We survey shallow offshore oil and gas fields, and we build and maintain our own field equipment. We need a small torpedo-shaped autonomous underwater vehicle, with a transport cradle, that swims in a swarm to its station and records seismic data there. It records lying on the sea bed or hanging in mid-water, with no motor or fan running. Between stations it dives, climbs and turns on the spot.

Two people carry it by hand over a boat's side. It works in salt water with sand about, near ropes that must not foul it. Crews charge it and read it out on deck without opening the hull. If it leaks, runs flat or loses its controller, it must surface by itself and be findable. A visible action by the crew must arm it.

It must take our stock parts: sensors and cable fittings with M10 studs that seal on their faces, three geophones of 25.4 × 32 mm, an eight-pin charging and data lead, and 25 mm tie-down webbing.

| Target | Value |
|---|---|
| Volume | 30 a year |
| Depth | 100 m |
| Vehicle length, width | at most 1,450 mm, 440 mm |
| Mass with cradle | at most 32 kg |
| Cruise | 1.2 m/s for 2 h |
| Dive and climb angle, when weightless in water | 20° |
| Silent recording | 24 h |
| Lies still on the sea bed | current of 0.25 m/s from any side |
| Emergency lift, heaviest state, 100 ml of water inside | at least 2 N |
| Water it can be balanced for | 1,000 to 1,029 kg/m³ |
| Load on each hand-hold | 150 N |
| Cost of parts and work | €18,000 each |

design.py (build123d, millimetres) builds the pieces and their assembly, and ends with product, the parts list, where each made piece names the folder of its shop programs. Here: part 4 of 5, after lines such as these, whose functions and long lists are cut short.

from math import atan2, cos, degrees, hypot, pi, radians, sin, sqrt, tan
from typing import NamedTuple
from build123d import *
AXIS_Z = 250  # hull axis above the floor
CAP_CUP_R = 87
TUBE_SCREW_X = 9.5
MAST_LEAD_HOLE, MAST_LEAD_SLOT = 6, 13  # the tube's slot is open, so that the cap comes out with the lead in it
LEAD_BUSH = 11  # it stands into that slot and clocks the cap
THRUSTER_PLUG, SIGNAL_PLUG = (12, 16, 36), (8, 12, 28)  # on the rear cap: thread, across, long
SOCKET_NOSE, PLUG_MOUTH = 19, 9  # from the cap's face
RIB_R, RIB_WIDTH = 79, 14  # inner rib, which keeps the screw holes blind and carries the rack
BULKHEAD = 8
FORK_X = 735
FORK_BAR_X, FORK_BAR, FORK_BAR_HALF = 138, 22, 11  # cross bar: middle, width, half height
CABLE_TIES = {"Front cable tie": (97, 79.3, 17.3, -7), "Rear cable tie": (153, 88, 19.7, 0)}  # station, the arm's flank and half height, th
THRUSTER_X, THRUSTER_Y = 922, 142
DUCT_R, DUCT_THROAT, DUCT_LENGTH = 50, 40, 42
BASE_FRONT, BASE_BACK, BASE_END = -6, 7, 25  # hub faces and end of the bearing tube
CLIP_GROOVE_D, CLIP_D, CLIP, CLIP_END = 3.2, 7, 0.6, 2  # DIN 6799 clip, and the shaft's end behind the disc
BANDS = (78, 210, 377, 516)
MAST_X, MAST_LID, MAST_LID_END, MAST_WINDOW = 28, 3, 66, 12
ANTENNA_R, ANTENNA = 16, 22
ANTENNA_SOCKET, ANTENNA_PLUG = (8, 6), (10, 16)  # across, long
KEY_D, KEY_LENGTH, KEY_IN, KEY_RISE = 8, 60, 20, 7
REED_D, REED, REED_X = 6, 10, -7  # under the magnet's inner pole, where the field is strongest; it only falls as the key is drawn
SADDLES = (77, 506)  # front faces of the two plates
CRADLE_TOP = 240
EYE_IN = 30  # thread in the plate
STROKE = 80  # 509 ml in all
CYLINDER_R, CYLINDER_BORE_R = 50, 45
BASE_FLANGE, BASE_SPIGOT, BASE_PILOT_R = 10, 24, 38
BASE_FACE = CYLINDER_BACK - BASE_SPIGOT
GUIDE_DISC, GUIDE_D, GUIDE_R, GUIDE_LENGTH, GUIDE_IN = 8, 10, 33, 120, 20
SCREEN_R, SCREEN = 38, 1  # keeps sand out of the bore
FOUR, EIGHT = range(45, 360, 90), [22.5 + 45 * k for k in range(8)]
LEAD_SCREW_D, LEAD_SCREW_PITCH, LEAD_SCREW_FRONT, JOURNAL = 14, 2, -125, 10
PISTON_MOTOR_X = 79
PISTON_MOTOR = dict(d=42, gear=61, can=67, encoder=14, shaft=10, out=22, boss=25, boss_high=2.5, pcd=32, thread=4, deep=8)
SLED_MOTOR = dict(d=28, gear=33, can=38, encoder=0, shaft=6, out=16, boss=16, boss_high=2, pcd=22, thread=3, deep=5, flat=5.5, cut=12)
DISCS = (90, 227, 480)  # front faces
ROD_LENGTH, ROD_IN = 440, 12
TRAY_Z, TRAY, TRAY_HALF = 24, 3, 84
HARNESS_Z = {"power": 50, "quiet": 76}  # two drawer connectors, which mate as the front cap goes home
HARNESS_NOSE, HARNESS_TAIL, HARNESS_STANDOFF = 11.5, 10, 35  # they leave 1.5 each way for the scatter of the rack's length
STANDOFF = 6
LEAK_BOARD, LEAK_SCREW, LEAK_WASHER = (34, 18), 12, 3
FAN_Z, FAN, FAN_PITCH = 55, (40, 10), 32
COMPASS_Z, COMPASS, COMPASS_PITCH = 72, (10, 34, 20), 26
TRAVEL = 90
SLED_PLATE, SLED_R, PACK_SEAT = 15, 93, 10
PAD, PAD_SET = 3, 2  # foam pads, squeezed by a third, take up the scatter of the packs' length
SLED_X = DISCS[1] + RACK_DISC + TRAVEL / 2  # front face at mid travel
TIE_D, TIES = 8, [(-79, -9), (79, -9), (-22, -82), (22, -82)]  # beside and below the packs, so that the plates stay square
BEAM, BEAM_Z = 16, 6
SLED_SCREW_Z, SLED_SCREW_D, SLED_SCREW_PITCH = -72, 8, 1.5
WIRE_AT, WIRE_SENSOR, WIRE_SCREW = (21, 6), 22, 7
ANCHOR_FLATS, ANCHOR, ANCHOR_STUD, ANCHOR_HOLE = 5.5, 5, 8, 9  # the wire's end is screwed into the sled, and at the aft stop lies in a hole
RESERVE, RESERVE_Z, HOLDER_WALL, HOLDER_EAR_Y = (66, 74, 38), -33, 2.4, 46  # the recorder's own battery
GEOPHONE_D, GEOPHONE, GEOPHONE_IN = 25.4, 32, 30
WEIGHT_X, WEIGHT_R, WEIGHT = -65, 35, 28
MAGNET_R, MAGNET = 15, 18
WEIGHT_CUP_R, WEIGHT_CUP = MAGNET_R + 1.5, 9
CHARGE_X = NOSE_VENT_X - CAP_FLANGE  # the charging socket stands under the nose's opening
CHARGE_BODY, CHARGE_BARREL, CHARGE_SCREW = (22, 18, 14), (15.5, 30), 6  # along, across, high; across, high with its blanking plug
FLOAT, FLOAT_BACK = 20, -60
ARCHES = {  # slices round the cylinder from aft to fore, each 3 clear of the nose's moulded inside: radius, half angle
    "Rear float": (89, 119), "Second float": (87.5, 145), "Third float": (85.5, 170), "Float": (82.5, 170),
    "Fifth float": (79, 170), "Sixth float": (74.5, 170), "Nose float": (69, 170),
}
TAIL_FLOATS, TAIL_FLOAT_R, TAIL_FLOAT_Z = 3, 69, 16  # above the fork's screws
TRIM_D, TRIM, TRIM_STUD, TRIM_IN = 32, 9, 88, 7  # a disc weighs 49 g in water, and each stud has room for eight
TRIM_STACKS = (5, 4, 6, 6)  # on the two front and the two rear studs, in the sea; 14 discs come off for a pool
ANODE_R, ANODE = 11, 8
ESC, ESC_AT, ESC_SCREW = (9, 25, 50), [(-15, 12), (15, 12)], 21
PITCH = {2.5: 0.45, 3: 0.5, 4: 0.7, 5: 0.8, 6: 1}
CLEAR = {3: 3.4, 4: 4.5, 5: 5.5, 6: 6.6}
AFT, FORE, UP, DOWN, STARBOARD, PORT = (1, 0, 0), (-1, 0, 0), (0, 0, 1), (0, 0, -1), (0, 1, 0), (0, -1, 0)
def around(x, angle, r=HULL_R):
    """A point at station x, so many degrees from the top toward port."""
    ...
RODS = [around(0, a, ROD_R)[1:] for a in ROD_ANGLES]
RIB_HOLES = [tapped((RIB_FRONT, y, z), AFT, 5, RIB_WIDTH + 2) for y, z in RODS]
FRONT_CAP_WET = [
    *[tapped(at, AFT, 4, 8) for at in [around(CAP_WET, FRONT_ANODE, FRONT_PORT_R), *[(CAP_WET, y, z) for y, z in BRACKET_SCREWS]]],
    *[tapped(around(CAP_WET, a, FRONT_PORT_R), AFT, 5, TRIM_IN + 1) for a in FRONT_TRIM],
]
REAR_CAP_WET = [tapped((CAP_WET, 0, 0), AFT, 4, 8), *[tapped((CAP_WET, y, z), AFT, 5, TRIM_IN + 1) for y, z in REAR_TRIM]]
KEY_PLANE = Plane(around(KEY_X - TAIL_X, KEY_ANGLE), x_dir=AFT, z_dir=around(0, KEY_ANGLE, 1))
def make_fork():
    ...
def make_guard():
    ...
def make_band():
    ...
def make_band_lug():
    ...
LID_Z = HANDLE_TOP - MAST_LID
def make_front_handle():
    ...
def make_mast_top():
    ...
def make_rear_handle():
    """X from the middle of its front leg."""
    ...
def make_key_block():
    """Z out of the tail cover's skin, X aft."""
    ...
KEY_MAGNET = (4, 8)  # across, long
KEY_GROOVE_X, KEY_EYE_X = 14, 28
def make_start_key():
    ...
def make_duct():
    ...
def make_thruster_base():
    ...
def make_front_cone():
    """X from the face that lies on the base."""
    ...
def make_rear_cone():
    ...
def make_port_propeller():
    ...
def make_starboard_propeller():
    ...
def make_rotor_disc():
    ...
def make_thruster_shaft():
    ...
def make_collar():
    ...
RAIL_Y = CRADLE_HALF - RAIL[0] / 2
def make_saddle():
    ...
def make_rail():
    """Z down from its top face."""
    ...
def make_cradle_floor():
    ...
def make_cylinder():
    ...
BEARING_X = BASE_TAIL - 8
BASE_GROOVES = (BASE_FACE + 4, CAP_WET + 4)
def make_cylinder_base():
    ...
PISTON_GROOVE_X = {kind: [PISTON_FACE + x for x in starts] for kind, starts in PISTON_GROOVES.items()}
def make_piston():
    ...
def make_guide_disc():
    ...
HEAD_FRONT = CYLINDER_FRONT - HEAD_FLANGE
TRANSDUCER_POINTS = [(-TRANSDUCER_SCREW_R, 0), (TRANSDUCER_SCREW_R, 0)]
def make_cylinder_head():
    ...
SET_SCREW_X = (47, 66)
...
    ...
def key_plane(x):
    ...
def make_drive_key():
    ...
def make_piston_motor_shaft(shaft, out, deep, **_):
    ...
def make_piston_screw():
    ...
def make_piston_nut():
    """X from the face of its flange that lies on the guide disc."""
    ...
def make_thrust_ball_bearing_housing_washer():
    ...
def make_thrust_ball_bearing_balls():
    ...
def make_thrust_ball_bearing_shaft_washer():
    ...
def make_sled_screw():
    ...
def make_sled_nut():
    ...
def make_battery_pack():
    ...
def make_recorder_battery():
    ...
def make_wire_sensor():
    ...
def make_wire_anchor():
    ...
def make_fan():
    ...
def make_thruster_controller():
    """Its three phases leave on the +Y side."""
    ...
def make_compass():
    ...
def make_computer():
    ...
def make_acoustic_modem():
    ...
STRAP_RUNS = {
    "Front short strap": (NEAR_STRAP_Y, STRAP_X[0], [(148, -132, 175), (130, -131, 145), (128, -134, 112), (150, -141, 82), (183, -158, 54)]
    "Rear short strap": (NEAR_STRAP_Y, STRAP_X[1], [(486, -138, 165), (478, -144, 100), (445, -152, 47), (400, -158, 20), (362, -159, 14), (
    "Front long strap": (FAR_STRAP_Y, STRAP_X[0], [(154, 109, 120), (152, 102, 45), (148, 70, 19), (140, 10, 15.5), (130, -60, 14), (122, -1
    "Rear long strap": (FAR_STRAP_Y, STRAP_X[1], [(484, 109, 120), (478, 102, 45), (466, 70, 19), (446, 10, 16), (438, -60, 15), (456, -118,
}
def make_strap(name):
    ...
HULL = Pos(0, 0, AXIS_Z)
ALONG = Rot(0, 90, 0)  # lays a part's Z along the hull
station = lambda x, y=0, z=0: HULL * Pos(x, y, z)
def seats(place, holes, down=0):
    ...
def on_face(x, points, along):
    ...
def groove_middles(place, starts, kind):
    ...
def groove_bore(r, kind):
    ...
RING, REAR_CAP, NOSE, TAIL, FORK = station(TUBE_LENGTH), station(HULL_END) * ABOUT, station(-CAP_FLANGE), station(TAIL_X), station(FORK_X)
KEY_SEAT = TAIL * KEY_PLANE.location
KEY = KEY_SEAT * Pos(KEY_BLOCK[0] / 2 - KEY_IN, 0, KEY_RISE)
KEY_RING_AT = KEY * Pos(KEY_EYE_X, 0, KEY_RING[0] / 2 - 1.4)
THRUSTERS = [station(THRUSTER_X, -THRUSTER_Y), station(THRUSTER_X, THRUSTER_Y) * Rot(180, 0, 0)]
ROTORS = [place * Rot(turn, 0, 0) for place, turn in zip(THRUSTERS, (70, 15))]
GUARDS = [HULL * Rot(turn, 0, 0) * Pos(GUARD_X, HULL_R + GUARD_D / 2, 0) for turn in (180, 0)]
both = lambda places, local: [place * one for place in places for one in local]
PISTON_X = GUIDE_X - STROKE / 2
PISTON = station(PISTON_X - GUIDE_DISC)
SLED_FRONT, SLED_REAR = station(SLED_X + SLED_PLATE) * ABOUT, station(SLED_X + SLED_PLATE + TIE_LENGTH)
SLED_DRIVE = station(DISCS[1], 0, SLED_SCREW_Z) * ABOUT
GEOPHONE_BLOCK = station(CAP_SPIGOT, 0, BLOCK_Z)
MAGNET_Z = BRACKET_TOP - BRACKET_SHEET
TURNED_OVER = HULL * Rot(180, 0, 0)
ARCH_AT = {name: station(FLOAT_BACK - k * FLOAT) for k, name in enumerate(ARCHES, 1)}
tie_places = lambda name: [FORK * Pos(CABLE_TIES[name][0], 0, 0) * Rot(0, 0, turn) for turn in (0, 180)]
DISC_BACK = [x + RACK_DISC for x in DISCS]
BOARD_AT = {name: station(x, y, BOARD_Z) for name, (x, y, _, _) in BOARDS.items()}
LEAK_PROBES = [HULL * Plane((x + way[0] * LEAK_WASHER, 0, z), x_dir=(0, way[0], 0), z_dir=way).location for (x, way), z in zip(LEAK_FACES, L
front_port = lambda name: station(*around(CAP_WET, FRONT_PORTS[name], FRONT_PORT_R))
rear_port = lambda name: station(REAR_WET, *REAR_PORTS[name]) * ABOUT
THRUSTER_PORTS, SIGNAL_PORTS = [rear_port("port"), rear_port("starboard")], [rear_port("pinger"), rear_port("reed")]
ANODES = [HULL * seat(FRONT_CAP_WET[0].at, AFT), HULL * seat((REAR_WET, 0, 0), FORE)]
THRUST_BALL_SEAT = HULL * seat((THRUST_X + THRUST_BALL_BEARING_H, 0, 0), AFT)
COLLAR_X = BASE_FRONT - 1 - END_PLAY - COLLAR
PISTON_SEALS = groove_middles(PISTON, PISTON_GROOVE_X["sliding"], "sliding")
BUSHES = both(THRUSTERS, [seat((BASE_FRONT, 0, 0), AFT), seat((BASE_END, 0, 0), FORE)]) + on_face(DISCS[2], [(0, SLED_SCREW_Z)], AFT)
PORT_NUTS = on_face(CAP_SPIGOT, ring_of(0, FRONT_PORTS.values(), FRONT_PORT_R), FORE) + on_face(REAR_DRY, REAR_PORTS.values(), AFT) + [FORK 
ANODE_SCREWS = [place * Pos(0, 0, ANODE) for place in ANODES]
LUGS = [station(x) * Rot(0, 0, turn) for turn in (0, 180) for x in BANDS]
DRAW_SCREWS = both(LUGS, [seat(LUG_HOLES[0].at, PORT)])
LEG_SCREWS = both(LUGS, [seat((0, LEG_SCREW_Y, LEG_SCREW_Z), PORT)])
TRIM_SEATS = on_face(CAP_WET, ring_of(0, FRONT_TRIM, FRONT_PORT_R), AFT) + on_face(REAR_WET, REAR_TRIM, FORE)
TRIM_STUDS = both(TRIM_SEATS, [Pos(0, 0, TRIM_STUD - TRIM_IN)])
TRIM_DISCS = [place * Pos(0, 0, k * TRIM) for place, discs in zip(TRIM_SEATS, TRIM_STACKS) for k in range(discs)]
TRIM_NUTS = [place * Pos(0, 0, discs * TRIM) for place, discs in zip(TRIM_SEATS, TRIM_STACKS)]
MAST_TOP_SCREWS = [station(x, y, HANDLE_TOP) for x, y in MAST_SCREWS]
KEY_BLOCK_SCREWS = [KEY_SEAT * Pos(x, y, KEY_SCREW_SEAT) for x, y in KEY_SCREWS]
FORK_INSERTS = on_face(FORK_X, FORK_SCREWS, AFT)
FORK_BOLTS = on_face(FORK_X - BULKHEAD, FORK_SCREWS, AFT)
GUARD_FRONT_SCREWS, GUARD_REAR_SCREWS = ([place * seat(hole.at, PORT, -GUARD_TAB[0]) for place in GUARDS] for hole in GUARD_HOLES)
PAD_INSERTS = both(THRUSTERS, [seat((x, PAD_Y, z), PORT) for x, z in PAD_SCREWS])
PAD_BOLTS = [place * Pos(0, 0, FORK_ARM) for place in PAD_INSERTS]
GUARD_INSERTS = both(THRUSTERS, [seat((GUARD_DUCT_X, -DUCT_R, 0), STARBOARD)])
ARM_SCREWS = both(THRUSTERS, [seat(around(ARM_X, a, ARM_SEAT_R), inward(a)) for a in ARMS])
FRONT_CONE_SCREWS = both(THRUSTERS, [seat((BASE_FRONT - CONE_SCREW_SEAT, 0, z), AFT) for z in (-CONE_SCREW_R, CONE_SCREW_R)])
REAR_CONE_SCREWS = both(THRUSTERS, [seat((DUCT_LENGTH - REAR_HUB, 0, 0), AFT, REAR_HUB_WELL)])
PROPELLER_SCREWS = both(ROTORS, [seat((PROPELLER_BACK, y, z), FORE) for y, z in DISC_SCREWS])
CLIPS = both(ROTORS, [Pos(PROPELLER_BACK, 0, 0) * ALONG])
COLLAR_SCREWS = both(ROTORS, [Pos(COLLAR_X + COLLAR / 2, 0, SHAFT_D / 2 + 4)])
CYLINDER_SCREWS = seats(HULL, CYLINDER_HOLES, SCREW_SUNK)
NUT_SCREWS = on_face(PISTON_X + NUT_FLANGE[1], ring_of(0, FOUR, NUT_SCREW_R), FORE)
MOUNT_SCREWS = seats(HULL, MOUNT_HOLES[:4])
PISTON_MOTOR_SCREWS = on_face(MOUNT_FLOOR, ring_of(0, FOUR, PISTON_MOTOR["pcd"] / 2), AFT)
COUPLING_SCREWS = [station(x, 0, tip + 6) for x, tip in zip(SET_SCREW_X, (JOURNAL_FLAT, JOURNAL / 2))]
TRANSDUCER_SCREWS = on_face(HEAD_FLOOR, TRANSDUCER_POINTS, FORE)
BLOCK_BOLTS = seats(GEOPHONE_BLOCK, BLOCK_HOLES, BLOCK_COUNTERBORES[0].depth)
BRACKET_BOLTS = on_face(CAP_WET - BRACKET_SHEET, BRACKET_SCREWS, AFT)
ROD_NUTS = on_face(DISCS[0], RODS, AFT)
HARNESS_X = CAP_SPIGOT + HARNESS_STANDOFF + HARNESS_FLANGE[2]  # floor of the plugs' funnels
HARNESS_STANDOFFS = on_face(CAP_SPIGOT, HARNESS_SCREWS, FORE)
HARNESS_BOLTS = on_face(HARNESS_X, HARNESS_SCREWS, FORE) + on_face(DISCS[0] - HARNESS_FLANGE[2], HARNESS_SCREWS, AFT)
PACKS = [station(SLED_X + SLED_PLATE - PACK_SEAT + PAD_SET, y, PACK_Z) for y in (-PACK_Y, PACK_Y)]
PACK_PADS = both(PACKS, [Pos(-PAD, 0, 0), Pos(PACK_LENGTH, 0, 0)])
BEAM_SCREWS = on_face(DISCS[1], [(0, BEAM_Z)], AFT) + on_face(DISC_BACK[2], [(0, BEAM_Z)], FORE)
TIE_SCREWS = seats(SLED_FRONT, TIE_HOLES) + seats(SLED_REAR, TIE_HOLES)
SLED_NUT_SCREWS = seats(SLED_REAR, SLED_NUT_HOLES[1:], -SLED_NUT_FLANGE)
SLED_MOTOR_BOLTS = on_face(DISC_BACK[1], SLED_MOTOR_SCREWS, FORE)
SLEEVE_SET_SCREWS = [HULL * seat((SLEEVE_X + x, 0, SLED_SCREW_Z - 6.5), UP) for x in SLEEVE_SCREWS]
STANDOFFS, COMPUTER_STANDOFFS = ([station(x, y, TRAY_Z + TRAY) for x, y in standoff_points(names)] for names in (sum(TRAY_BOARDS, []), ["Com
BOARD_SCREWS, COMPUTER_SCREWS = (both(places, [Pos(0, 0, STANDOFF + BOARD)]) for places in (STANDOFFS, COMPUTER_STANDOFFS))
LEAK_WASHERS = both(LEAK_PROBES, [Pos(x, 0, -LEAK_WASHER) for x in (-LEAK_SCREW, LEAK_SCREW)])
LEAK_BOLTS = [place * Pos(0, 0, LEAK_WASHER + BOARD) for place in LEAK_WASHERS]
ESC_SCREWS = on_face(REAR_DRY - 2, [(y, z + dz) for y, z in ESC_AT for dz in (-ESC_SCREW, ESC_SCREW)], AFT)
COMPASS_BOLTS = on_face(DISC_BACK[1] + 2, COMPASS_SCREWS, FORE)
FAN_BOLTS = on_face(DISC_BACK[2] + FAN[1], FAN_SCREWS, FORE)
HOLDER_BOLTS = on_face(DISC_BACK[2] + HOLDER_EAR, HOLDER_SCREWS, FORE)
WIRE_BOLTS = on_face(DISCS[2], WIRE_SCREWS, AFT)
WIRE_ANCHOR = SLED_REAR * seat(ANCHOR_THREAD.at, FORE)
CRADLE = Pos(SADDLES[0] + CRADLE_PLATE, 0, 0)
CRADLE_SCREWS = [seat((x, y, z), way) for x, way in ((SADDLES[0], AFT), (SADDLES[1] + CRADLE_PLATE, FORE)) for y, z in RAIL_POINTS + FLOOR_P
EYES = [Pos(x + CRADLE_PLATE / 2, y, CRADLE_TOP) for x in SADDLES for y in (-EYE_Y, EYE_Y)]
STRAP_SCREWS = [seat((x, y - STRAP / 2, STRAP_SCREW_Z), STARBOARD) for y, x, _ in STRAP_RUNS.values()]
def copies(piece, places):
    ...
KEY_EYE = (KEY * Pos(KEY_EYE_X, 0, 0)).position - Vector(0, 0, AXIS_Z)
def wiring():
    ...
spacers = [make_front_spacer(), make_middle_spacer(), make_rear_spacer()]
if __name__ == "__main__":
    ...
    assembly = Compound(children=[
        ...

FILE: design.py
        *copies(make_band(), [station(x) for x in BANDS]),  # Band
        HULL * make_front_handle(),  # Front handle-1
        station(BANDS[2]) * make_rear_handle(),  # Rear handle-1
        *copies(make_band_lug(), LUGS),  # Band lug
        *copies(make_button_screw(3, 16), DRAW_SCREWS),  # Band screw
        *copies(make_button_screw(4, 10), LEG_SCREWS),  # Handle screw
        station(MAST_X, 0, LID_Z) * make_antenna(),  # Antenna module-1
        station(MAST_X, 0, LID_Z - ANTENNA) * make_antenna_plug(),  # Antenna plug-1

        station(TUBE_SCREW_X, 0, CAP_CUP_R + 0.5) * make_sleeve(MAST_LEAD_HOLE - 0.1, 3.8, LEAD_BUSH),  # Lead bush-1
        HULL * make_mast_top(),  # Mast top-1
        *copies(make_tapping_screw(2.2, 9.5), MAST_TOP_SCREWS),  # Mast screw
        KEY_SEAT * make_key_block(),  # Key block-1
        *copies(make_tapping_screw(2.2, 9.5), KEY_BLOCK_SCREWS),  # Key block screw
        KEY_SEAT * Pos(REED_X, 0, 1.5) * make_sleeve(REED_D, 0, REED, HIGH),  # Reed sensor-1
        KEY * make_start_key(),  # Start key-1
        KEY * ALONG * make_sleeve(KEY_MAGNET[0], 0, KEY_MAGNET[1]),  # Key magnet-1
        *copies(make_o_ring(6, 1.5), groove_middles(KEY, [KEY_GROOVE_X], 1.5)),  # Key O-ring
        KEY_RING_AT * ALONG * make_key_ring(),  # Key ring-1
        FORK * make_fork(),  # Fork-1
        *copies(make_sleeve(6, 5, 8, HIGH), FORK_INSERTS),  # Fork insert
        *copies(make_socket_screw(5, 16), FORK_BOLTS),  # Fork screw
        FORK * Pos(FORK_BAR_X, 0, FORK_BAR_HALF) * ALONG * make_pinger(),  # Pinger-1
        *copies(make_cable_tie("Front cable tie"), tie_places("Front cable tie")),  # Front cable tie
        *copies(make_cable_tie("Rear cable tie"), tie_places("Rear cable tie")),  # Rear cable tie
        *copies(make_guard(), GUARDS),  # Guard
        *copies(make_button_screw(4, 16), GUARD_FRONT_SCREWS),  # Guard front screw
        *copies(make_button_screw(4, 8), GUARD_REAR_SCREWS),  # Guard rear screw
        *copies(make_duct(), THRUSTERS),  # Duct
        *copies(make_thruster_base(), THRUSTERS),  # Thruster base
        *copies(make_front_cone(), both(THRUSTERS, [Pos(BASE_FRONT, 0, 0)])),  # Front cone
        *copies(make_rear_cone(), both(THRUSTERS, [Pos(DUCT_LENGTH, 0, 0)])),  # Rear cone
        *copies(make_stator(), THRUSTERS),  # Stator
        *copies(make_bush(), BUSHES),  # Sleeve bearing
        *copies(make_magnet_ring(), ROTORS),  # Magnet ring
        *copies(make_rotor_disc(), ROTORS),  # Rotor disc
        *copies(make_thruster_shaft(), ROTORS),  # Thruster shaft
        *copies(make_clip(), CLIPS),  # Shaft clip
        *copies(make_collar(), both(ROTORS, [Pos(COLLAR_X, 0, 0)])),  # Collar
        *copies(make_set_screw(3, 4), COLLAR_SCREWS),  # Collar screw
        ROTORS[0] * make_port_propeller(),  # Port propeller-1
        ROTORS[1] * make_starboard_propeller(),  # Starboard propeller-1
        *copies(make_button_screw(3, 6), PROPELLER_SCREWS),  # Propeller screw
        *copies(make_tapping_screw(2.9, 9.5), ARM_SCREWS),  # Arm screw
        *copies(make_tapping_screw(2.9, 16), FRONT_CONE_SCREWS),  # Front cone screw
        *copies(make_tapping_screw(2.9, 13), REAR_CONE_SCREWS),  # Rear cone screw
        *copies(make_sleeve(4, 3, 5, HIGH), PAD_INSERTS),  # Foot insert
        *copies(make_sleeve(5, 4, 6, HIGH), GUARD_INSERTS),  # Guard insert
        *copies(make_button_screw(3, 20), PAD_BOLTS),  # Foot screw
        *copies(make_penetrator(), [front_port(name) for name in ("mast", "transducer", "magnet", "socket")]),  # Penetrator
        *copies(make_tail_socket(*THRUSTER_PLUG), THRUSTER_PORTS),  # Thruster socket
        *copies(make_tail_plug(*THRUSTER_PLUG), THRUSTER_PORTS),  # Thruster plug
        *copies(make_tail_socket(*SIGNAL_PLUG), SIGNAL_PORTS),  # Signal socket
        *copies(make_tail_plug(*SIGNAL_PLUG), SIGNAL_PORTS),  # Signal plug
        front_port("depth") * make_depth_sensor(),  # Depth sensor-1
        front_port("hydrophone") * make_hydrophone(),  # Hydrophone-1
        TURNED_OVER * make_socket_bracket(),  # Socket bracket-1
        station(CHARGE_X, 0, -MAGNET_Z) * make_charge_socket(),  # Charging socket-1
        *copies(make_countersunk_screw(3, 8), seats(TURNED_OVER, CHARGE_HOLES)),  # Socket screw
        rear_port("vacuum") * make_vacuum_port(),  # Vacuum port-1
        rear_port("relief") * make_relief_valve(),  # Relief valve-1
        *copies(make_nut(10), PORT_NUTS),  # Port nut
        *copies(make_sleeve(2 * ANODE_R, CLEAR[4], ANODE), ANODES),  # Anode
        *copies(make_socket_screw(4, 14), ANODE_SCREWS),  # Anode screw
        HULL * make_cylinder(),  # Cylinder-1
        HULL * make_cylinder_base(),  # Cylinder base-1
        HULL * make_cylinder_head(),  # Cylinder head-1
        *copies(make_countersunk_screw(4, 14), CYLINDER_SCREWS),  # Cylinder screw
        *copies(make_o_ring(groove_bore(CYLINDER_BORE_R, 3.5), 3.5), groove_middles(HULL, BASE_GROOVES[:1], 3.5)),  # Cylinder O-ring
        *copies(make_o_ring(groove_bore(CYLINDER_BORE_R, "sliding"), 3.5), PISTON_SEALS),  # Piston O-ring
        *copies(make_o_ring(groove_bore(BASE_PILOT_R, 2.5), 2.5), groove_middles(HULL, BASE_GROOVES[1:], 2.5)),  # Base O-ring
        PISTON * make_piston(),  # Piston-1
        PISTON * Pos(PISTON_GROOVE_X["wiper"][0], 0, 0) * make_wiper(),  # Wiper-1
        *copies(make_guide_band(), groove_middles(PISTON, PISTON_GROOVE_X["band"], "band")),  # Guide band
        station(PISTON_X) * make_guide_disc(),  # Guide disc-1
        *copies(make_dowel(GUIDE_D, GUIDE_LENGTH), on_face(BASE_FACE + GUIDE_IN, [(-GUIDE_R, 0), (GUIDE_R, 0)], AFT)),  # Guide rod
        station(PISTON_X) * make_piston_nut(),  # Piston nut-1
        *copies(make_socket_screw(4, 25), NUT_SCREWS),  # Piston nut screw
        HULL * make_piston_screw(),  # Piston lead screw-1
        THRUST_BALL_SEAT * make_thrust_ball_bearing_shaft_washer(),  # Thrust shaft washer-1
        THRUST_BALL_SEAT * make_thrust_ball_bearing_balls(),  # Thrust balls-1
        THRUST_BALL_SEAT * make_thrust_ball_bearing_housing_washer(),  # Thrust housing washer-1
        station(BEARING_X) * ALONG * make_sleeve(26, 15.2, 8),  # Bearing outer ring-1
        station(BEARING_X) * ALONG * make_sleeve(15.1, JOURNAL, 8),  # Bearing inner ring-1
        HULL * make_piston_coupling(),  # Piston coupling-1
        *copies(make_drive_key(), [HULL * key_plane(x).location for x in SET_SCREW_X]),  # Drive key
        *copies(make_set_screw(5, 6), COUPLING_SCREWS),  # Coupling screw
        HULL * make_motor_mount(),  # Motor mount-1
        *copies(make_socket_screw(4, 16), MOUNT_SCREWS),  # Mount screw
        station(PISTON_MOTOR_X) * make_gearbox(**PISTON_MOTOR),  # Piston gearbox-1
        station(PISTON_MOTOR_X) * make_motor_can(**PISTON_MOTOR),  # Piston motor-1
        station(PISTON_MOTOR_X) * make_piston_motor_shaft(**PISTON_MOTOR),  # Piston motor shaft-1
        *copies(make_socket_screw(4, 12), PISTON_MOTOR_SCREWS),  # Piston motor screw
        station(HEAD_FRONT) * make_screen(),  # Inlet screen-1
        station(HEAD_FRONT - SCREEN) * make_transducer(),  # Transducer-1
        *copies(make_socket_screw(4, 25), TRANSDUCER_SCREWS),  # Transducer screw
        ARCH_AT["Rear float"] * make_rear_float(),  # Rear float-1
        ARCH_AT["Second float"] * make_second_float(),  # Second float-1
        ARCH_AT["Third float"] * make_third_float(),  # Third float-1
        ARCH_AT["Float"] * make_float(),  # Float-1
        ARCH_AT["Fifth float"] * make_fifth_float(),  # Fifth float-1
        ARCH_AT["Sixth float"] * make_sixth_float(),  # Sixth float-1
        ARCH_AT["Nose float"] * make_nose_float(),  # Nose float-1
        *copies(make_tail_float(), [station(FORK_X - BULKHEAD - (k + 1) * FLOAT) for k in range(TAIL_FLOATS)]),  # Tail float
        *copies(make_sleeve(5, 0, TRIM_STUD, HIGH), TRIM_STUDS),  # Trim stud
        *copies(make_trim_disc(), TRIM_DISCS),  # Trim disc
        *copies(make_nut(5), TRIM_NUTS),  # Trim nut
        GEOPHONE_BLOCK * make_geophone_block(),  # Geophone block-1
        *copies(make_geophone(), seats(GEOPHONE_BLOCK, GEOPHONE_SEATS, GEOPHONE_IN)),  # Geophone
        *copies(make_socket_screw(4, 40), BLOCK_BOLTS),  # Block screw
        HULL * make_weight_bracket(),  # Weight bracket-1
        *copies(make_socket_screw(4, 8), BRACKET_BOLTS),  # Bracket screw
        station(WEIGHT_X, 0, MAGNET_Z) * make_release_magnet(),  # Release magnet-1
        *copies(make_countersunk_screw(3, 8), seats(HULL, [MAGNET_SCREW])),  # Magnet screw
        station(WEIGHT_X, 0, MAGNET_Z - MAGNET + WEIGHT_CUP) * ALONG * make_drop_weight(),  # Drop weight-1
        *copies(make_sleeve(5, 0, ROD_LENGTH, HIGH), on_face(RACK_FOOT + ROD_IN - ROD_LENGTH, RODS, AFT)),  # Rack rod
        *copies(make_nut(5), ROD_NUTS),  # Rack nut
        *copies(spacers[0], [station(BAYS[0][0], y, z) for y, z in RODS]),  # Front spacer
        *copies(spacers[1], [station(BAYS[1][0], y, z) for y, z in RODS]),  # Middle spacer
        *copies(spacers[2], [station(BAYS[2][0], y, z) for y, z in RODS]),  # Rear spacer
        station(DISCS[0]) * make_front_disc(),  # Front disc-1
        *copies(make_harness_socket(), [station(DISCS[0], 0, z) for z in HARNESS_Z.values()]),  # Harness socket
        *copies(make_harness_plug(), [station(HARNESS_X, 0, z) for z in HARNESS_Z.values()]),  # Harness plug
        *copies(make_standoff(3, HARNESS_STANDOFF), HARNESS_STANDOFFS),  # Harness standoff
        *copies(make_button_screw(3, 6), HARNESS_BOLTS),  # Harness screw
        station(DISCS[1]) * make_middle_disc(),  # Middle disc-1
        station(DISCS[2]) * make_rear_disc(),  # Rear disc-1
        station(0, 0, TRAY_Z) * make_front_tray(),  # Front tray-1
        station(0, 0, TRAY_Z) * make_main_tray(),  # Main tray-1
        *copies(make_standoff(3, STANDOFF), STANDOFFS),  # Standoff
        *copies(make_socket_screw(3, 6), BOARD_SCREWS),  # Board screw
        *copies(make_standoff(2.5, STANDOFF), COMPUTER_STANDOFFS),  # Computer standoff
        *copies(make_socket_screw(2.5, 6), COMPUTER_SCREWS),  # Computer screw
        BOARD_AT["Recorder board"] * make_recorder_board(),  # Recorder board-1
        BOARD_AT["Acoustic modem"] * make_acoustic_modem(),  # Acoustic modem-1
        BOARD_AT["Control board"] * make_control_board(),  # Control board-1
        BOARD_AT["Computer"] * make_computer(),  # Computer-1
        BOARD_AT["Power board"] * make_power_board(),  # Power board-1
        *copies(make_leak_probe(), LEAK_PROBES),  # Leak probe
        *copies(make_sleeve(6, 3.2, LEAK_WASHER), LEAK_WASHERS),  # Probe spacer
        *copies(make_socket_screw(3, 12), LEAK_BOLTS),  # Probe screw
        *copies(make_thruster_controller(), [station(REAR_DRY, y, z) * Rot(turn, 0, 0) for (y, z), turn in zip(ESC_AT, (180, 0))]),  # Thruster controller
        *copies(make_socket_screw(3, 8), ESC_SCREWS),  # Controller screw
        station(DISC_BACK[1], 0, COMPASS_Z) * make_compass(),  # Compass-1
        *copies(make_socket_screw(3, 8), COMPASS_BOLTS),  # Compass screw
        station(DISC_BACK[2], 0, FAN_Z) * make_fan(),  # Fan-1
        *copies(make_socket_screw(3, 16), FAN_BOLTS),  # Fan screw
        station(DISC_BACK[2], 0, RESERVE_Z) * make_recorder_battery(),  # Recorder battery-1
        station(DISC_BACK[2], 0, RESERVE_Z) * make_battery_holder(),  # Battery holder-1
        station(DISC_BACK[2] + RESERVE[0] + PAD_SET - PAD, 0, RESERVE_Z) * make_holder_pad(),  # Holder pad-1
        *copies(make_socket_screw(3, 12), HOLDER_BOLTS),  # Holder screw
        station(DISC_BACK[2], *WIRE_AT) * make_wire_sensor(),  # Draw-wire sensor-1
        *copies(make_countersunk_screw(3, 12), WIRE_BOLTS),  # Sensor screw
        station(BAYS[1][0], 0, BEAM_Z) * make_beam(),  # Beam-1
        *copies(make_countersunk_screw(5, 16), BEAM_SCREWS),  # Beam screw
        SLED_FRONT * make_front_sled_plate(),  # Front sled plate-1
        SLED_REAR * make_rear_sled_plate(),  # Rear sled plate-1
        WIRE_ANCHOR * make_wire_anchor(),  # Wire anchor-1
        *copies(make_battery_pack(), PACKS),  # Battery pack
        *copies(make_pack_pad(), PACK_PADS),  # Pack pad
        *copies(make_sled_tie(), [station(SLED_X + SLED_PLATE, y, z) for y, z in TIES]),  # Sled tie
        *copies(make_countersunk_screw(4, 25), TIE_SCREWS),  # Tie screw
        SLED_REAR * Pos(0, 0, SLED_SCREW_Z) * make_sled_nut(),  # Sled nut-1
        *copies(make_socket_screw(3, 10), SLED_NUT_SCREWS),  # Sled nut screw
        station(0, 0, SLED_SCREW_Z) * make_sled_screw(),  # Sled lead screw-1
        station(SLEEVE_X, 0, SLED_SCREW_Z) * make_sled_coupling(),  # Sled coupling-1
        *copies(make_set_screw(3, 4), SLEEVE_SET_SCREWS),  # Sled set screw
        SLED_DRIVE * Rot(45, 0, 0) * make_gearbox(**SLED_MOTOR),  # Sled gearbox-1
        SLED_DRIVE * make_motor_can(**SLED_MOTOR),  # Sled motor-1
        SLED_DRIVE * Rot(180, 0, 0) * make_sled_motor_shaft(**SLED_MOTOR),  # Sled motor shaft-1
        *copies(make_socket_screw(3, 12), SLED_MOTOR_BOLTS),  # Sled motor screw
        *copies(make_saddle(), [Pos(x, 0, 0) for x in SADDLES]),  # Saddle
        *copies(make_rail(), [CRADLE * Pos(0, y, CRADLE_TOP) for y in (-RAIL_Y, RAIL_Y)]),  # Rail
        CRADLE * make_cradle_floor(),  # Cradle floor-1
        *copies(make_button_screw(5, 22), CRADLE_SCREWS),  # Cradle screw
        *copies(make_eye_bolt(), EYES),  # Eye bolt
        *copies(make_nut(6), EYES),  # Eye nut
        Pos() * make_strap("Front short strap"),  # Front short strap-1
        Pos() * make_strap("Rear short strap"),  # Rear short strap-1
        Pos() * make_strap("Front long strap"),  # Front long strap-1
        Pos() * make_strap("Rear long strap"),  # Rear long strap-1
        *copies(make_button_screw(5, 12), STRAP_SCREWS),  # Strap screw
    ])

    def made(names, material, finish, **more):
        return {name: {"folder": name.lower().replace(" ", "_"), "material": material, "finish": finish, **more} for name in names.split(", ")}

    def standard(names, size, finish="stainless steel"):
        return {name: {"bought": size, "finish": finish} for name in names.split(", ")}

    def unit(name, sold_as, material, finish, grams, threads=()):
        return {name: {"bought": sold_as, "material": material, "finish": finish, "grams": grams, **({"threads": list(threads)} if threads else {})}}

    def thread(male, d, pitch, start, way, length):
        return {"male": male, "d": d, "pitch": pitch, "from": list(start), "to": list(Vector(start) + Vector(way) * length)}

    def face_threads(pcd, thread_d, deep):
        return [thread(False, thread_d, PITCH[thread_d], around(0, a, pcd / 2), AFT, deep) for a in FOUR]

    def trim_threads(holes):
        return [thread(False, 5, PITCH[5], hole.at, hole.along, hole.tap_depth) for hole in holes]

    def named(name, *numbers):
        return [f"{name}-{k}" for k in numbers or (1,)]

    def every(name, first, last):
        return named(name, *range(first, last + 1))

    def put(what, way=None, travel=0):
        return {"put": what if isinstance(what, list) else [what], **({"from": [round(v, 4) for v in way], "travel": travel} if way else {})}

    def drive_in(name, places, first=1, last=None, travel=30):
        """Each along its own axis; those that point the same way go in one step."""
        steps = {}
        for k in range(first, (last or len(places)) + 1):
            steps.setdefault(tuple(round(v, 4) + 0 for v in Plane(places[k - 1]).z_dir), []).append(f"{name}-{k}")
        return [put(names, way, travel) for way, names in steps.items()]

    def stretch_on(names):
        return {"put": names, "in_place": "opened"}

    def group(name, *steps):
        return {"group": name, "steps": list(steps)}

    def thruster_steps(k, side):
        one = lambda name: f"{name}-{k}"
        return [
            group(f"{side} rotor", put(one("Rotor disc")), put(one("Thruster shaft"), FORE, 12), put(one("Shaft clip"), -Plane(CLIPS[k - 1]).x_dir, 8), put(one("Magnet ring"), FORE, 45),
                  put(f"{side.title()} propeller-1", AFT, 35), *drive_in("Propeller screw", PROPELLER_SCREWS, 2 * k - 1, 2 * k)),
            group(f"{side} motor", put(one("Thruster base")), put(one("Stator"), AFT, 25), *drive_in("Sleeve bearing", BUSHES, 2 * k - 1, 2 * k, 10),
                  put(f"@{side} rotor", AFT, 50), put(one("Collar"), FORE, 10), *drive_in("Collar screw", COLLAR_SCREWS, k, k, 10),
                  put(one("Front cone"), FORE, 15), *drive_in("Front cone screw", FRONT_CONE_SCREWS, 2 * k - 1, 2 * k, 45)),
            group(f"{side} thruster", put(one("Duct")), *drive_in("Foot insert", PAD_INSERTS, 4 * k - 3, 4 * k, 10), *drive_in("Guard insert", GUARD_INSERTS, k, k, 10),
                  put(one("Rear cone"), AFT, 10), *drive_in("Rear cone screw", REAR_CONE_SCREWS, k, k, 60),
                  put(f"@{side} motor", FORE, 45), *drive_in("Arm screw", ARM_SCREWS, 4 * k - 3, 4 * k)),
        ]

    def trim_steps(k):
        """Discs and nut come in from the side to the tip of stud k, and go down it."""
        discs, foot = every("Trim disc", sum(TRIM_STACKS[:k - 1]) + 1, sum(TRIM_STACKS[:k])), Plane(TRIM_SEATS[k - 1])
        outward = Vector(0, foot.origin.Y, foot.origin.Z - AXIS_Z)
        path = lambda layer: [[round(v, 2) for v in move] for move in (foot.z_dir * (TRIM_STUD - TRIM_IN + 1 - layer * TRIM), outward)]
        return [{"put": [name], "path": path(layer)} for layer, name in enumerate([*discs, f"Trim nut-{k}"])]

    def tray_steps(boards, first, last):
        return [*drive_in("Standoff", STANDOFFS, first, last, 10), put([f"{b}-1" for b in boards], UP, 10), *drive_in("Board screw", BOARD_SCREWS, first, last)]

    def standoff(name, m, high, grams):
        threads = [thread(True, m, PITCH[m], (0, 0, 0), DOWN, 6), thread(False, m, PITCH[m], (0, 0, high), DOWN, 5)]
        return unit(name, f"brass standoff M{m}, {high} high, with a stud of 6", "brass", "brass", grams, threads)

    def tail_connector(name, size, rating, grams):
        coupling = lambda male: thread(male, size[0], 1, (-PLUG_MOUTH, 0, 0), FORE, SOCKET_NOSE - PLUG_MOUTH)
        return {
            **unit(f"{name} socket", f"subsea bulkhead socket M10 with face seal and a keyed plug on its dry side, {rating}, 300 m", "aluminium, PEEK and brass", BLACK_ANODISED, grams[0], [*M10, coupling(True)]),
            **unit(f"{name} plug", f"subsea cable plug with locking sleeve, keyed, {rating}, 300 m", "brass, acetal and rubber", "black rubber", grams[1], [coupling(False)]),
        }

    ALUMINIUM, ACETAL, STAINLESS = "aluminium 6061-T6", "acetal (POM)", "stainless steel 316"
    BLACK_ANODISED, GOLD_ANODISED = "#1c1c1f anodised aluminium", "#d2a02a anodised aluminium"
    M10 = [thread(True, 10, 1.5, (1, 0, 0), AFT, 21)]
    PISTON_GEAR_MOTOR = "planetary gear motor 42 mm, four stages, 12 V, 8 rpm, 15 N m, 2 A, encoder, keyed shaft 10"
    SLED_GEAR_MOTOR = "planetary gear motor 28 mm, 12 V, 60 rpm, 0.6 N m, 0.7 A"
    PISTON_SCREW_SET, SLED_SCREW_SET = "lead screw Tr14 x 2, whirled, with collar, keyed journal and bronze flange nut", "lead screw Tr8 x 1.5 with brass flange nut, ends machined"
    THRUSTER_MOTOR = "frameless flooded brushless motor 36 x 21, potted stator and coated rotor ring, 16 V, 22 A"
    THRUST_BEARING = "thrust ball bearing 51100, 10 x 24 x 9"
    rotor = lambda k, side: [f"{n}-{k}" for n in ("Rotor disc", "Thruster shaft", "Shaft clip", "Magnet ring", "Collar", "Collar screw")] + [f"{side} propeller-1", *named("Propeller screw", 2 * k - 1, 2 * k)]
    NOSE_FOAM, TAIL_FOAM = [f"{name}-1" for name in ARCHES], every("Tail float", 1, TAIL_FLOATS)
    on_axis = lambda x, y=0, z=0: {"on": "hull", "at": [x, y, AXIS_Z + z], "axis": [1, 0, 0]}

    product = {
        "name": "Seismic swarm AUV on its cradle",
        "yearly": 30,
        "pieces": {
            **made("Hull tube", ALUMINIUM, GOLD_ANODISED),
            **made("Rear ring", ALUMINIUM, GOLD_ANODISED, threads=[thread(False, 5, PITCH[5], hole.at, AFT, RIB_WIDTH) for hole in RIB_HOLES]),
            **made("Band lug, Start key, Rail", ALUMINIUM, BLACK_ANODISED),
            **made("Front cap", ALUMINIUM, BLACK_ANODISED, threads=trim_threads(FRONT_CAP_WET[-2:])),
            **made("Rear cap", ALUMINIUM, BLACK_ANODISED, threads=trim_threads(REAR_CAP_WET[-2:])),
            **made("Cylinder, Cylinder base, Piston, Beam", ALUMINIUM, "#4a4a48 anodised aluminium"),
            **made("Motor mount, Geophone block, Sled tie, Front spacer, Middle spacer, Rear spacer, Front tray, Main tray", ALUMINIUM, "aluminium"),
            **made("Nose", "HDPE", "black gloss plastic"),
            **made("Tail cover", "ABS", "black gloss paint"),
            **made("Fork, Front handle, Rear handle, Mast top, Key block, Duct, Thruster base, Front cone, Rear cone, Battery holder", "ASA", "black plastic"),
            **made("Port propeller, Starboard propeller", "ASA", "#2c55b8 plastic"),
            **made("Band", "aluminium 5052-H32", "black paint"),
            **made("Guard", STAINLESS, "black paint"),
            **made("Rotor disc, Thruster shaft, Collar, Piston coupling, Sled coupling, Weight bracket, Trim disc", STAINLESS, "stainless steel"),
            **made("Socket bracket", "aluminium 5052-H32", BLACK_ANODISED),
            **made("Drop weight", "mild steel S235", "zinc steel"),
            **made("Cylinder head", ACETAL, "black plastic"),
            **made("Guide disc, Front disc, Middle disc, Rear disc, Front sled plate, Rear sled plate", ACETAL, "white plastic"),
            **made("Power board, Control board, Recorder board, Leak probe", "FR4", "green"),
            **made(", ".join([*ARCHES, "Tail float"]), "foam", "#c9c2a8 plastic"),  # rigid closed-cell PMI of 110 kg/m3 that bears 30 bar
            **made("Pack pad, Holder pad", "foam", "black rubber"),
            **made("Saddle, Cradle floor", "HDPE", "black plastic"),
            **standard("Hull screw, Cover screw", "ISO10642 M5x12"), **standard("Cylinder screw", "ISO10642 M4x14"), **standard("Tie screw", "ISO10642 M4x25"),
            **standard("Magnet screw, Socket screw", "ISO10642 M3x8"), **standard("Sensor screw", "ISO10642 M3x12"), **standard("Beam screw", "ISO10642 M5x16"),
            **standard("Fork screw", "ISO4762 M5x16"), **standard("Block screw", "ISO4762 M4x40"), **standard("Piston nut screw, Transducer screw", "ISO4762 M4x25"),
            **standard("Band screw", "ISO7380 M3x16"), **standard("Handle screw", "ISO7380 M4x10"),
            **standard("Mount screw", "ISO4762 M4x16"), **standard("Anode screw", "ISO4762 M4x14"),
            **standard("Piston motor screw", "ISO4762 M4x12"), **standard("Bracket screw", "ISO4762 M4x8"), **standard("Fan screw", "ISO4762 M3x16"),
            **standard("Holder screw, Sled motor screw, Probe screw", "ISO4762 M3x12"), **standard("Sled nut screw", "ISO4762 M3x10"),
            **standard("Controller screw, Compass screw", "ISO4762 M3x8"), **standard("Board screw", "ISO4762 M3x6"), **standard("Computer screw", "ISO4762 M2.5x6"),
            **standard("Cradle screw", "ISO7380 M5x22"), **standard("Strap screw", "ISO7380 M5x12"), **standard("Guard front screw", "ISO7380 M4x16"),
            **standard("Guard rear screw", "ISO7380 M4x8"), **standard("Foot screw", "ISO7380 M3x20"), **standard("Propeller screw, Harness screw", "ISO7380 M3x6"),
            **standard("Mast screw, Key block screw", "TAPPING 2.2x9.5"), **standard("Arm screw", "TAPPING 2.9x9.5"),
            **standard("Front cone screw", "TAPPING 2.9x16"), **standard("Rear cone screw", "TAPPING 2.9x13"),
            **standard("Collar screw, Sled set screw", "ISO4026 M3x4"), **standard("Coupling screw", "ISO4026 M5x6"),
            **standard("Rack nut, Trim nut", "ISO4032 M5"), **standard("Eye nut", "ISO4032 M6"), **standard("Port nut", "ISO4035 M10"), **standard("Rack rod", f"ROD M5x{ROD_LENGTH}"),
            **standard("Fork insert", "INSERT M5x8", "brass"), **standard("Guard insert", "INSERT M4x6", "brass"), **standard("Foot insert", "INSERT M3x5", "brass"),
            **standard("Shaft clip", f"DIN6799 {CLIP_GROOVE_D}"), **standard("Trim stud", f"ROD M5x{TRIM_STUD}"), **standard("Guide rod", f"ISO2338 {GUIDE_D}x{GUIDE_LENGTH}"),
            # The O-rings are stretched by 2 to 3 % on their grooves, so that none hangs out as it goes in.
            **standard("Hull O-ring", "ORING 180x3.5", "black rubber"), **standard("Cylinder O-ring, Piston O-ring", "ORING 82x3.5", "black rubber"),
            **standard("Base O-ring", "ORING 70x2.5", "black rubber"), **standard("Key O-ring", "ORING 6x1.5", "black rubber"),
            **standard("Bearing outer ring, Bearing inner ring", "BEARING 6000", "steel"), **standard("Key magnet", "MAGNET 4x8", "nickel"),
            **unit("Thrust shaft washer", THRUST_BEARING, "bearing steel 100Cr6", "ground steel", 7.6),
            **unit("Thrust balls", THRUST_BEARING, "bearing steel 100Cr6", "bright steel", 5),
            **unit("Thrust housing washer", THRUST_BEARING, "bearing steel 100Cr6", "ground steel", 7.4),
            **unit("Sleeve bearing", "flanged plain bush 5 x 7 x 5, flange 11, under-water grade, takes up under 0.1 % of water", "PPS with solid lubricant", "dark grey plastic", 0.2),
            **unit("Wiper", "piston wiper 90 x 84 x 4", "TPU", "#2c55b8 rubber", 3.7),
            "Guide band": {"bought": "guide strip 5.8 x 1.5 for a piston of 90, scarf cut", "material": "PTFE", "finish": "brown plastic", "grams": 5, "flexible": True},
            **unit("Inlet screen", "sintered mesh filter disc 76 x 1, 50 micron", "stainless steel 316", "stainless steel", 23),
            **unit("Stator", THRUSTER_MOTOR, "laminated steel and copper in epoxy", "copper", 42),
            **unit("Magnet ring", THRUSTER_MOTOR, "steel ring with neodymium magnets", "black paint", 38),
            **unit("Piston gearbox", PISTON_GEAR_MOTOR, "steel and zinc", "steel", 440, face_threads(PISTON_MOTOR["pcd"], PISTON_MOTOR["thread"], PISTON_MOTOR["deep"])),
            **unit("Piston motor", PISTON_GEAR_MOTOR, "zinc steel", "grey zinc steel", 352),
            **unit("Piston motor shaft", PISTON_GEAR_MOTOR, "steel C45", "steel", 18),
            **unit("Sled gearbox", SLED_GEAR_MOTOR, "steel and zinc", "steel", 86, face_threads(SLED_MOTOR["pcd"], SLED_MOTOR["thread"], SLED_MOTOR["deep"])),
            **unit("Sled motor", SLED_GEAR_MOTOR, "zinc steel", "grey zinc steel", 85),
            **unit("Sled motor shaft", SLED_GEAR_MOTOR, "steel C45", "steel", 5),
            **unit("Piston lead screw", PISTON_SCREW_SET, "steel C45", "bright steel", 186),
            **unit("Piston nut", PISTON_SCREW_SET, "bronze", "bronze", 148),
            **unit("Sled lead screw", SLED_SCREW_SET, "stainless steel 304", "rolled steel", 78),
            **unit("Sled nut", SLED_SCREW_SET, "brass", "brass", 11),
            **unit("Penetrator", "cable penetrator M10 with face seal and compression gland, 300 m", "aluminium", "#b02a22 anodised aluminium", 12, M10),
            **tail_connector("Thruster", THRUSTER_PLUG, "3 poles, 25 A", (14, 10)), **tail_connector("Signal", SIGNAL_PLUG, "2 poles, 3 A", (10, 5)),
            **unit("Depth sensor", "pressure sensor 30 bar, 3.3 V, M10 with face seal", "stainless steel 316", "stainless steel", 28, M10),
            **unit("Hydrophone", "hydrophone 2 Hz to 30 kHz, M10 with face seal", "piezoceramic in polyurethane", "black rubber", 45, M10),
            **unit("Charging socket", "wet-mate socket, right-angle, on a moulded lead, 8 pins, 5 A, power and Ethernet, with blanking plug and pull loop", "brass and neoprene", "black rubber", 25,
                   [thread(False, 3, 0.5, (side * CHARGE_SCREW, 0, 0), UP, 6) for side in (-1, 1)]),
            **unit("Vacuum port", "vacuum test port M10 with plug", "aluminium", "#2c55b8 anodised aluminium", 15, M10),
            **unit("Relief valve", "pressure relief valve M10, 0.8 bar", "aluminium", BLACK_ANODISED, 16, M10),
            **unit("Pinger", "acoustic recall pinger 37 kHz, 15 V, M10 stud", "piezoceramic in polyurethane", "black rubber", 40, [thread(True, 10, 1.5, (1, 0, 0), AFT, 29)]),
            **unit("Transducer", "acoustic modem transducer 25 kHz", "piezoceramic in polyurethane", "black rubber", 110, [thread(False, 4, 0.7, (0, y, z), FORE, 10) for y, z in TRANSDUCER_POINTS]),
            **unit("Antenna module", "potted GNSS receiver with second pulse, radio beacon and strobe, 5 V 0.2 A, M8 socket", "epoxy", "black plastic", 30,
                   [thread(True, ANTENNA_SOCKET[0], 1, (0, 0, -ANTENNA), DOWN, ANTENNA_SOCKET[1])]),
            **unit("Antenna plug", "sealed right-angle plug M8, 6 poles, on a moulded lead, 20 bar", "polyurethane and stainless steel", "black plastic", 4,
                   [thread(False, ANTENNA_SOCKET[0], 1, (0, 0, 0), DOWN, ANTENNA_SOCKET[1])]),
            **unit("Reed sensor", "potted reed sensor 6 x 10, normally closed, with an end-of-line resistor of 100 ohm in series", "epoxy", "black plastic", 1),
            **unit("Release magnet", "potted electro-permanent release magnet 30 x 18, 12 V, 100 N", "stainless steel in epoxy", "stainless steel", 80, [thread(False, 3, 0.5, (0, 0, 0), DOWN, 8)]),
            **unit("Anode", "zinc disc anode 22 x 8", "zinc", "zinc", 21),
            **unit("Geophone", "omni-tilt geophone 15 Hz, for any attitude, 25.4 x 32", "steel", "brass", 74),
            **unit("Battery pack", "lithium-ion battery pack 14.8 V 18 Ah 266 Wh, with protection and thermistor", "lithium cells", "blue plastic", 1150),
            **unit("Recorder battery", "lithium-ion battery pack 14.8 V 7 Ah 104 Wh, with protection, thermistor and XT30 socket", "lithium cells", "blue plastic", 410),
            **unit("Thruster controller", "reversible brushless speed controller 7 to 26 V, 30 A, on a heat plate, with XT60, signal and three bullet sockets", "aluminium and FR4", "#2c55b8 anodised aluminium", 25),
            **unit("Computer", "single-board computer 85 x 56, 5 V 5 W, with Ethernet jack RJ45", "FR4", "green", 55),
            **unit("Acoustic modem", "acoustic modem board 90 x 56, 5 V 3 W", "FR4", "blue", 70),
            **unit("Compass", "inertial unit with compass, 5 V", "aluminium", "#d9701e anodised aluminium", 10),
            **unit("Draw-wire sensor", "miniature draw-wire position sensor, 100 mm, 10 kohm", "aluminium", BLACK_ANODISED, 22, [thread(False, 3, 0.5, (0, y - WIRE_AT[0], z - WIRE_AT[1]), AFT, 6) for y, z in WIRE_SCREWS]),
            **unit("Wire anchor", "swivel end for a draw wire, crimped on, with a stud M3 x 8", "brass", "brass", 1.5, [thread(True, 3, 0.5, (0, 0, 0), DOWN, ANCHOR_STUD)]),
            **unit("Fan", "axial fan 40 x 10, 5 V 0.6 W", "pbt, glass-filled", "black plastic", 17),
            **standoff("Standoff", 3, STANDOFF, 1.4), **standoff("Computer standoff", 2.5, STANDOFF, 1.1), **standoff("Harness standoff", 3, HARNESS_STANDOFF, 7.8),
            **unit("Lead bush", f"nylon cable bush 6 x {LEAD_BUSH}", "PA6", "black plastic", 0.2),
            **unit("Drive key", "parallel key DIN6885 A 3 x 3 x 16, steel C45", "steel C45", "bright steel", 1.1),
            **unit("Harness socket", "blind-mate drawer connector, panel socket, 2 x 12 poles at 3 mm, 5 A", "PBT-GF30 and brass", "black plastic", 13),
            **unit("Harness plug", "blind-mate drawer connector, plug that floats by 1 mm, 2 x 12 poles at 3 mm, 5 A", "PBT-GF30 and brass", "black plastic", 12),
            **unit("Probe spacer", "nylon spacer sleeve M3 x 3", "PA6", "white plastic", 0.1),
            **unit("Eye bolt", "long-shank eye bolt M6 x 36, stainless A2", "stainless steel 304", "stainless steel", 21, [thread(True, 6, 1, (0, 0, NUTS[6][1]), DOWN, EYE_IN + NUTS[6][1])]),
            **unit("Key ring", "split ring 12", "stainless steel 304", "stainless steel", 0.3),
            **{name: {"bought": f"cable tie 3.6 x 140, {name.lower()}", "material": "PA6", "finish": "black plastic", "grams": 0.6} for name in CABLE_TIES},
            **{name: {"bought": f"polyester webbing 25 mm, {name.lower()}", "material": "fabric", "finish": "black fabric", "grams": 2 * len(run) + 2} for name, (_, _, run) in STRAP_RUNS.items()},
        },
        "bodies": {
            "hull": ["Hull tube-1"],
            "port rotor": rotor(1, "Port"),
            "starboard rotor": rotor(2, "Starboard"),
            "piston": ["Piston-1", "Guide disc-1", "Piston nut-1", "Wiper-1", "Guide band-1", *named("Piston O-ring", 1, 2), *every("Piston nut screw", 1, 4)],
            "piston screw": ["Piston lead screw-1", "Thrust shaft washer-1", "Bearing inner ring-1", "Piston coupling-1", "Piston motor shaft-1", *named("Coupling screw", 1, 2), *named("Drive key", 1, 2)],
            "sled": ["Front sled plate-1", "Rear sled plate-1", "Sled nut-1", "Wire anchor-1", *named("Battery pack", 1, 2), *every("Pack pad", 1, 4), *every("Sled tie", 1, 4), *every("Tie screw", 1, 8), *named("Sled nut screw", 1, 2)],
            "sled screw": ["Sled lead screw-1", "Sled coupling-1", "Sled motor shaft-1", *named("Sled set screw", 1, 2)],
            "key": ["Start key-1", "Key magnet-1", "Key O-ring-1", "Key ring-1"],
        },
        "joins": [
            *[[f"Band-{k}", "Hull tube-1", "clamp"] for k in (1, 2, 3, 4)],
            ["Band-1", "Saddle-1", "rests"], ["Band-4", "Saddle-2", "rests"],
            *[[f"Stator-{k}", f"Thruster base-{k}", "glue"] for k in (1, 2)],
            *[[f"Magnet ring-{k}", f"Rotor disc-{k}", "glue"] for k in (1, 2)],
            *[[f"Thruster shaft-{k}", f"Rotor disc-{k}", "press"] for k in (1, 2)],
            *[[f"Sleeve bearing-{k}", host, "press"] for k, host in enumerate([*named("Thruster base", 1, 1, 2, 2), "Rear disc-1"], 1)],
            *[[f"Fork insert-{k}", "Fork-1", "press"] for k in (1, 2, 3, 4)],  # all inserts are knurled and melted in
            *[[f"Foot insert-{k}", f"Duct-{(k + 3) // 4}", "press"] for k in range(1, 9)],
            *[[f"Guard insert-{k}", f"Duct-{k}", "press"] for k in (1, 2)],
            *[[f"Guide rod-{k}", "Cylinder base-1", "press"] for k in (1, 2)],
            *[[f"Geophone-{k}", "Geophone block-1", "glue"] for k in (1, 2, 3)],
            ["Bearing outer ring-1", "Cylinder base-1", "glue"], ["Thrust housing washer-1", "Cylinder base-1", "glue"],  # with retaining compound
            *[[arch, "Cylinder-1", "glue"] for arch in NOSE_FOAM],
            *[[part, under, "glue"] for part, under in zip(TAIL_FOAM, ["Tail cover-1", *TAIL_FOAM])],
            *[[f"Pack pad-{k}", f"Battery pack-{(k + 1) // 2}", "glue"] for k in (1, 2, 3, 4)], ["Holder pad-1", "Battery holder-1", "glue"],
            ["Lead bush-1", "Front cap-1", "glue"], ["Reed sensor-1", "Tail cover-1", "glue"], ["Key magnet-1", "Start key-1", "glue"],
            ["Key ring-1", "Start key-1", "linked"], *[[f"{name}-{k}", "Fork-1", "tie"] for name in CABLE_TIES for k in (1, 2)],
            ["Drop weight-1", "Release magnet-1", "magnet"],  # a pulse lets it fall free through the nose
        ],
        "joints": [
            {"name": "port propeller", "type": "hinge", "moves": "port rotor", **on_axis(THRUSTER_X, -THRUSTER_Y)},
            {"name": "starboard propeller", "type": "hinge", "moves": "starboard rotor", **on_axis(THRUSTER_X, THRUSTER_Y)},
            {"name": "buoyancy", "type": "slide", "moves": "piston", **on_axis(PISTON_X), "range": [-STROKE / 2, STROKE / 2]},
            {"name": "piston screw", "type": "hinge", "moves": "piston screw", **on_axis(BEARING_X)},
            {"name": "pitch", "type": "slide", "moves": "sled", **on_axis(SLED_X, 0, BEAM_Z), "range": [-TRAVEL / 2, TRAVEL / 2]},
            {"name": "sled screw", "type": "hinge", "moves": "sled screw", **on_axis(DISCS[1], 0, SLED_SCREW_Z)},
            {"name": "start key", "type": "slide", "moves": "key", **on_axis(*KEY_EYE), "range": [0, KEY_IN], "comes_out": True, "holds_by": ["Key O-ring-1", "Key block-1"]},
        ],
        "stops": [
            {"joint": "buoyancy", "at": -STROKE / 2, "between": ["Piston-1", "Cylinder head-1"]},
            {"joint": "buoyancy", "at": STROKE / 2, "between": ["Piston nut-1", "Piston lead screw-1"]},
            {"joint": "pitch", "at": -TRAVEL / 2, "between": ["Front sled plate-1", "Middle disc-1"]},
            {"joint": "pitch", "at": TRAVEL / 2, "between": ["Rear sled plate-1", "Rear disc-1"]},
        ],
        "couples": [
            {"follows": "piston screw", "drive": "buoyancy", "ratio": -360 / LEAD_SCREW_PITCH, "between": ["Piston lead screw-1", "Piston nut-1"], "unit": True},
            {"follows": "sled screw", "drive": "pitch", "ratio": -360 / SLED_SCREW_PITCH, "between": ["Sled lead screw-1", "Sled nut-1"], "unit": True},
        ],
        "drives": [
            {"joint": "port propeller", "by": ["Stator-1", "Magnet ring-1"], "rated": 0.4, "peak": 0.5, "speed": 21000},
            {"joint": "starboard propeller", "by": ["Stator-2", "Magnet ring-2"], "rated": 0.4, "peak": 0.5, "speed": 21000},
            # Both screws lock themselves. 15 N m on Tr14 x 2 give 8.9 kN at a friction of 0.2; sea and seals ask 6.9 kN at 100 m.
            {"joint": "buoyancy", "by": ["Piston gearbox-1", "Piston motor shaft-1"], "rated": 8900, "peak": 9700, "speed": 0.27},
            {"joint": "pitch", "by": ["Sled gearbox-1", "Sled motor shaft-1"], "rated": 600, "peak": 700, "speed": 1.5},
        ],
        "balances": True,
        # Rails
        #   14.8 V, 50 A: two 18 Ah packs side by side, to the power board.
        #   16.8 V, 4 A: from four pins of the socket under the nose's opening to the power board, and through a fuse and one diode each to the packs
        #     and the recorder's battery, so that the wet socket is dead. Its other four pins go to the computer's Ethernet jack (blue leads).
        #   14.8 V, 2 x 22 A: each through a 30 A fuse and relay to a 30 A thruster controller (red and black leads), by three wires of 2.5 mm2 to
        #     a plug on the rear cap, and on to its stator (black cable, which the sea cools). The relays' coils are pulsed down to 12 V.
        #   14.8 V, 5 A: through a 7.5 A fuse and the main switch to the control board. Behind a 4 A fuse of their own its two bridges drive the piston
        #     motor (held to 2.2 A, and to 0.3 A near a stop; the encoder is in the same lead) and the sled motor (held to 1 A), pulsed down to 12 V.
        #   5 V, 2 A: from the control board, each by its own switch, to the fan and to the computer, which feeds modem, compass and depth sensor.
        #     Both are off while the vehicle records.
        #   5 V, 0.2 A: from the control board to the antenna module, by diodes from the computer's rail and from the rescue circuit's own converter.
        #     A second lead takes its data to the computer.
        #   14.8 V, 0.1 A: the recorder's own battery, through a fuse and a second switch on the power board to the recorder board, which reads the
        #     three geophones and the hydrophone by an oven clock.
        #   14.8 V, 0.6 A: the rescue circuit on the control board, by diodes from the main switch and from the recorder's battery. It has its own fuse
        #     and controller, reads the two leak probes, and drives release magnet (pulsed down to 12 V, with a rising duty), pinger and beacon.
        # Inputs of the control board: draw-wire sensor, piston encoder (zeroed on the rear stop), and a barometer that shows before each dive
        #   whether the hull has kept its vacuum. It sends the thruster controllers their pulses.
        # Stop: the key's magnet opens the reed sensor, which opens both switches and, by a third, drops both relays. The power board watches the
        #   sensor's 100 ohms, so that a broken, unplugged, shorted or flooded lead does the same.
        # Rescue: it is armed for each dive. On a wet probe, flat or dead packs, a silent main controller or the end of the dive's time it lets the
        #   weight go and starts pinger, strobe and position radio; the main controller, if it still runs, drops the relays and empties the cylinder.
        # Grey and black cables hold several cores, and the penetrators' glands are not drawn
        "cables": wiring(),
        "order": [
            put("Cradle floor-1"), put("Saddle-1", FORE, 20), put("Saddle-2", AFT, 20), put("Rail-2", STARBOARD, 30),
            put(["Front long strap-1", "Rear long strap-1"], (0, -0.6, 0.8), 400), *drive_in("Strap screw", STRAP_SCREWS, 3, 4),
            put("Rail-1", PORT, 30), *drive_in("Cradle screw", CRADLE_SCREWS),
            *[group(f"eye {k}", put(f"Eye bolt-{k}"), put(f"Eye nut-{k}", DOWN, EYE_IN + 5)) for k in (1, 2, 3, 4)], *[put(f"@eye {k}", UP, EYE_IN + 5) for k in (1, 2, 3, 4)],
            put(["Front short strap-1", "Rear short strap-1"], (0, -0.6, 0.8), 150), *drive_in("Strap screw", STRAP_SCREWS, 1, 2),
            *thruster_steps(1, "port"), *thruster_steps(2, "starboard"),
            group("key", put("Start key-1"), put("Key magnet-1", FORE, 12), stretch_on(["Key O-ring-1"]), stretch_on(["Key ring-1"])),
            group("tail", put("Fork-1"), *drive_in("Fork insert", FORK_INSERTS), put("Pinger-1", UP, 40), *drive_in("Port nut", PORT_NUTS, 13),
                  put("@port thruster", PORT, 20), *drive_in("Foot screw", PAD_BOLTS, 1, 4), put("@starboard thruster", STARBOARD, 20), *drive_in("Foot screw", PAD_BOLTS, 5, 8),
                  put("Tail cover-1", FORE, 50), *drive_in("Fork screw", FORK_BOLTS, travel=130), {"put": [f"{name}-{k}" for name in CABLE_TIES for k in (1, 2)], "in_place": "tied"},
                  put("Reed sensor-1", -KEY_PLANE.z_dir, 15), *[put(part, FORE, 110) for part in TAIL_FOAM],
                  put("Key block-1", KEY_PLANE.z_dir, 10), *drive_in("Key block screw", KEY_BLOCK_SCREWS)),
            group("piston", put("Piston-1"), stretch_on(["Wiper-1", "Guide band-1", *named("Piston O-ring", 1, 2)]), put("Guide disc-1", AFT, 10),
                  put(["Piston nut-1", "Piston lead screw-1"], AFT, 90), *drive_in("Piston nut screw", NUT_SCREWS)),
            group("head", put("Cylinder head-1"), put("Inlet screen-1", FORE, 10), put("Transducer-1", FORE, 10), *drive_in("Transducer screw", TRANSDUCER_SCREWS)),
            group("engine", put("Cylinder base-1"), stretch_on(["Cylinder O-ring-1", "Base O-ring-1"]), put(named("Guide rod", 1, 2), FORE, 30),
                  put(["Thrust housing washer-1", "Thrust balls-1", "Thrust shaft washer-1"], FORE, 30), put(["Bearing outer ring-1", "Bearing inner ring-1"], AFT, 12),
                  put("@piston", FORE, 180), put("Drive key-1", STARBOARD, 10), put("Piston coupling-1", AFT, 25), *drive_in("Coupling screw", COUPLING_SCREWS, 1, 1),
                  put("Cylinder-1", FORE, 200), put("@head", FORE, 20), *drive_in("Cylinder screw", CYLINDER_SCREWS),
                  *[put(arch, FORE, 220) for arch in NOSE_FOAM]),
            group("piston drive", put(["Piston gearbox-1", "Piston motor-1", "Piston motor shaft-1"]), put("Drive key-2", STARBOARD, 10), put("Motor mount-1", FORE, 30), *drive_in("Piston motor screw", PISTON_MOTOR_SCREWS, travel=55)),
            group("geophones", put("Geophone block-1"), *drive_in("Geophone", seats(GEOPHONE_BLOCK, GEOPHONE_SEATS), travel=35)),
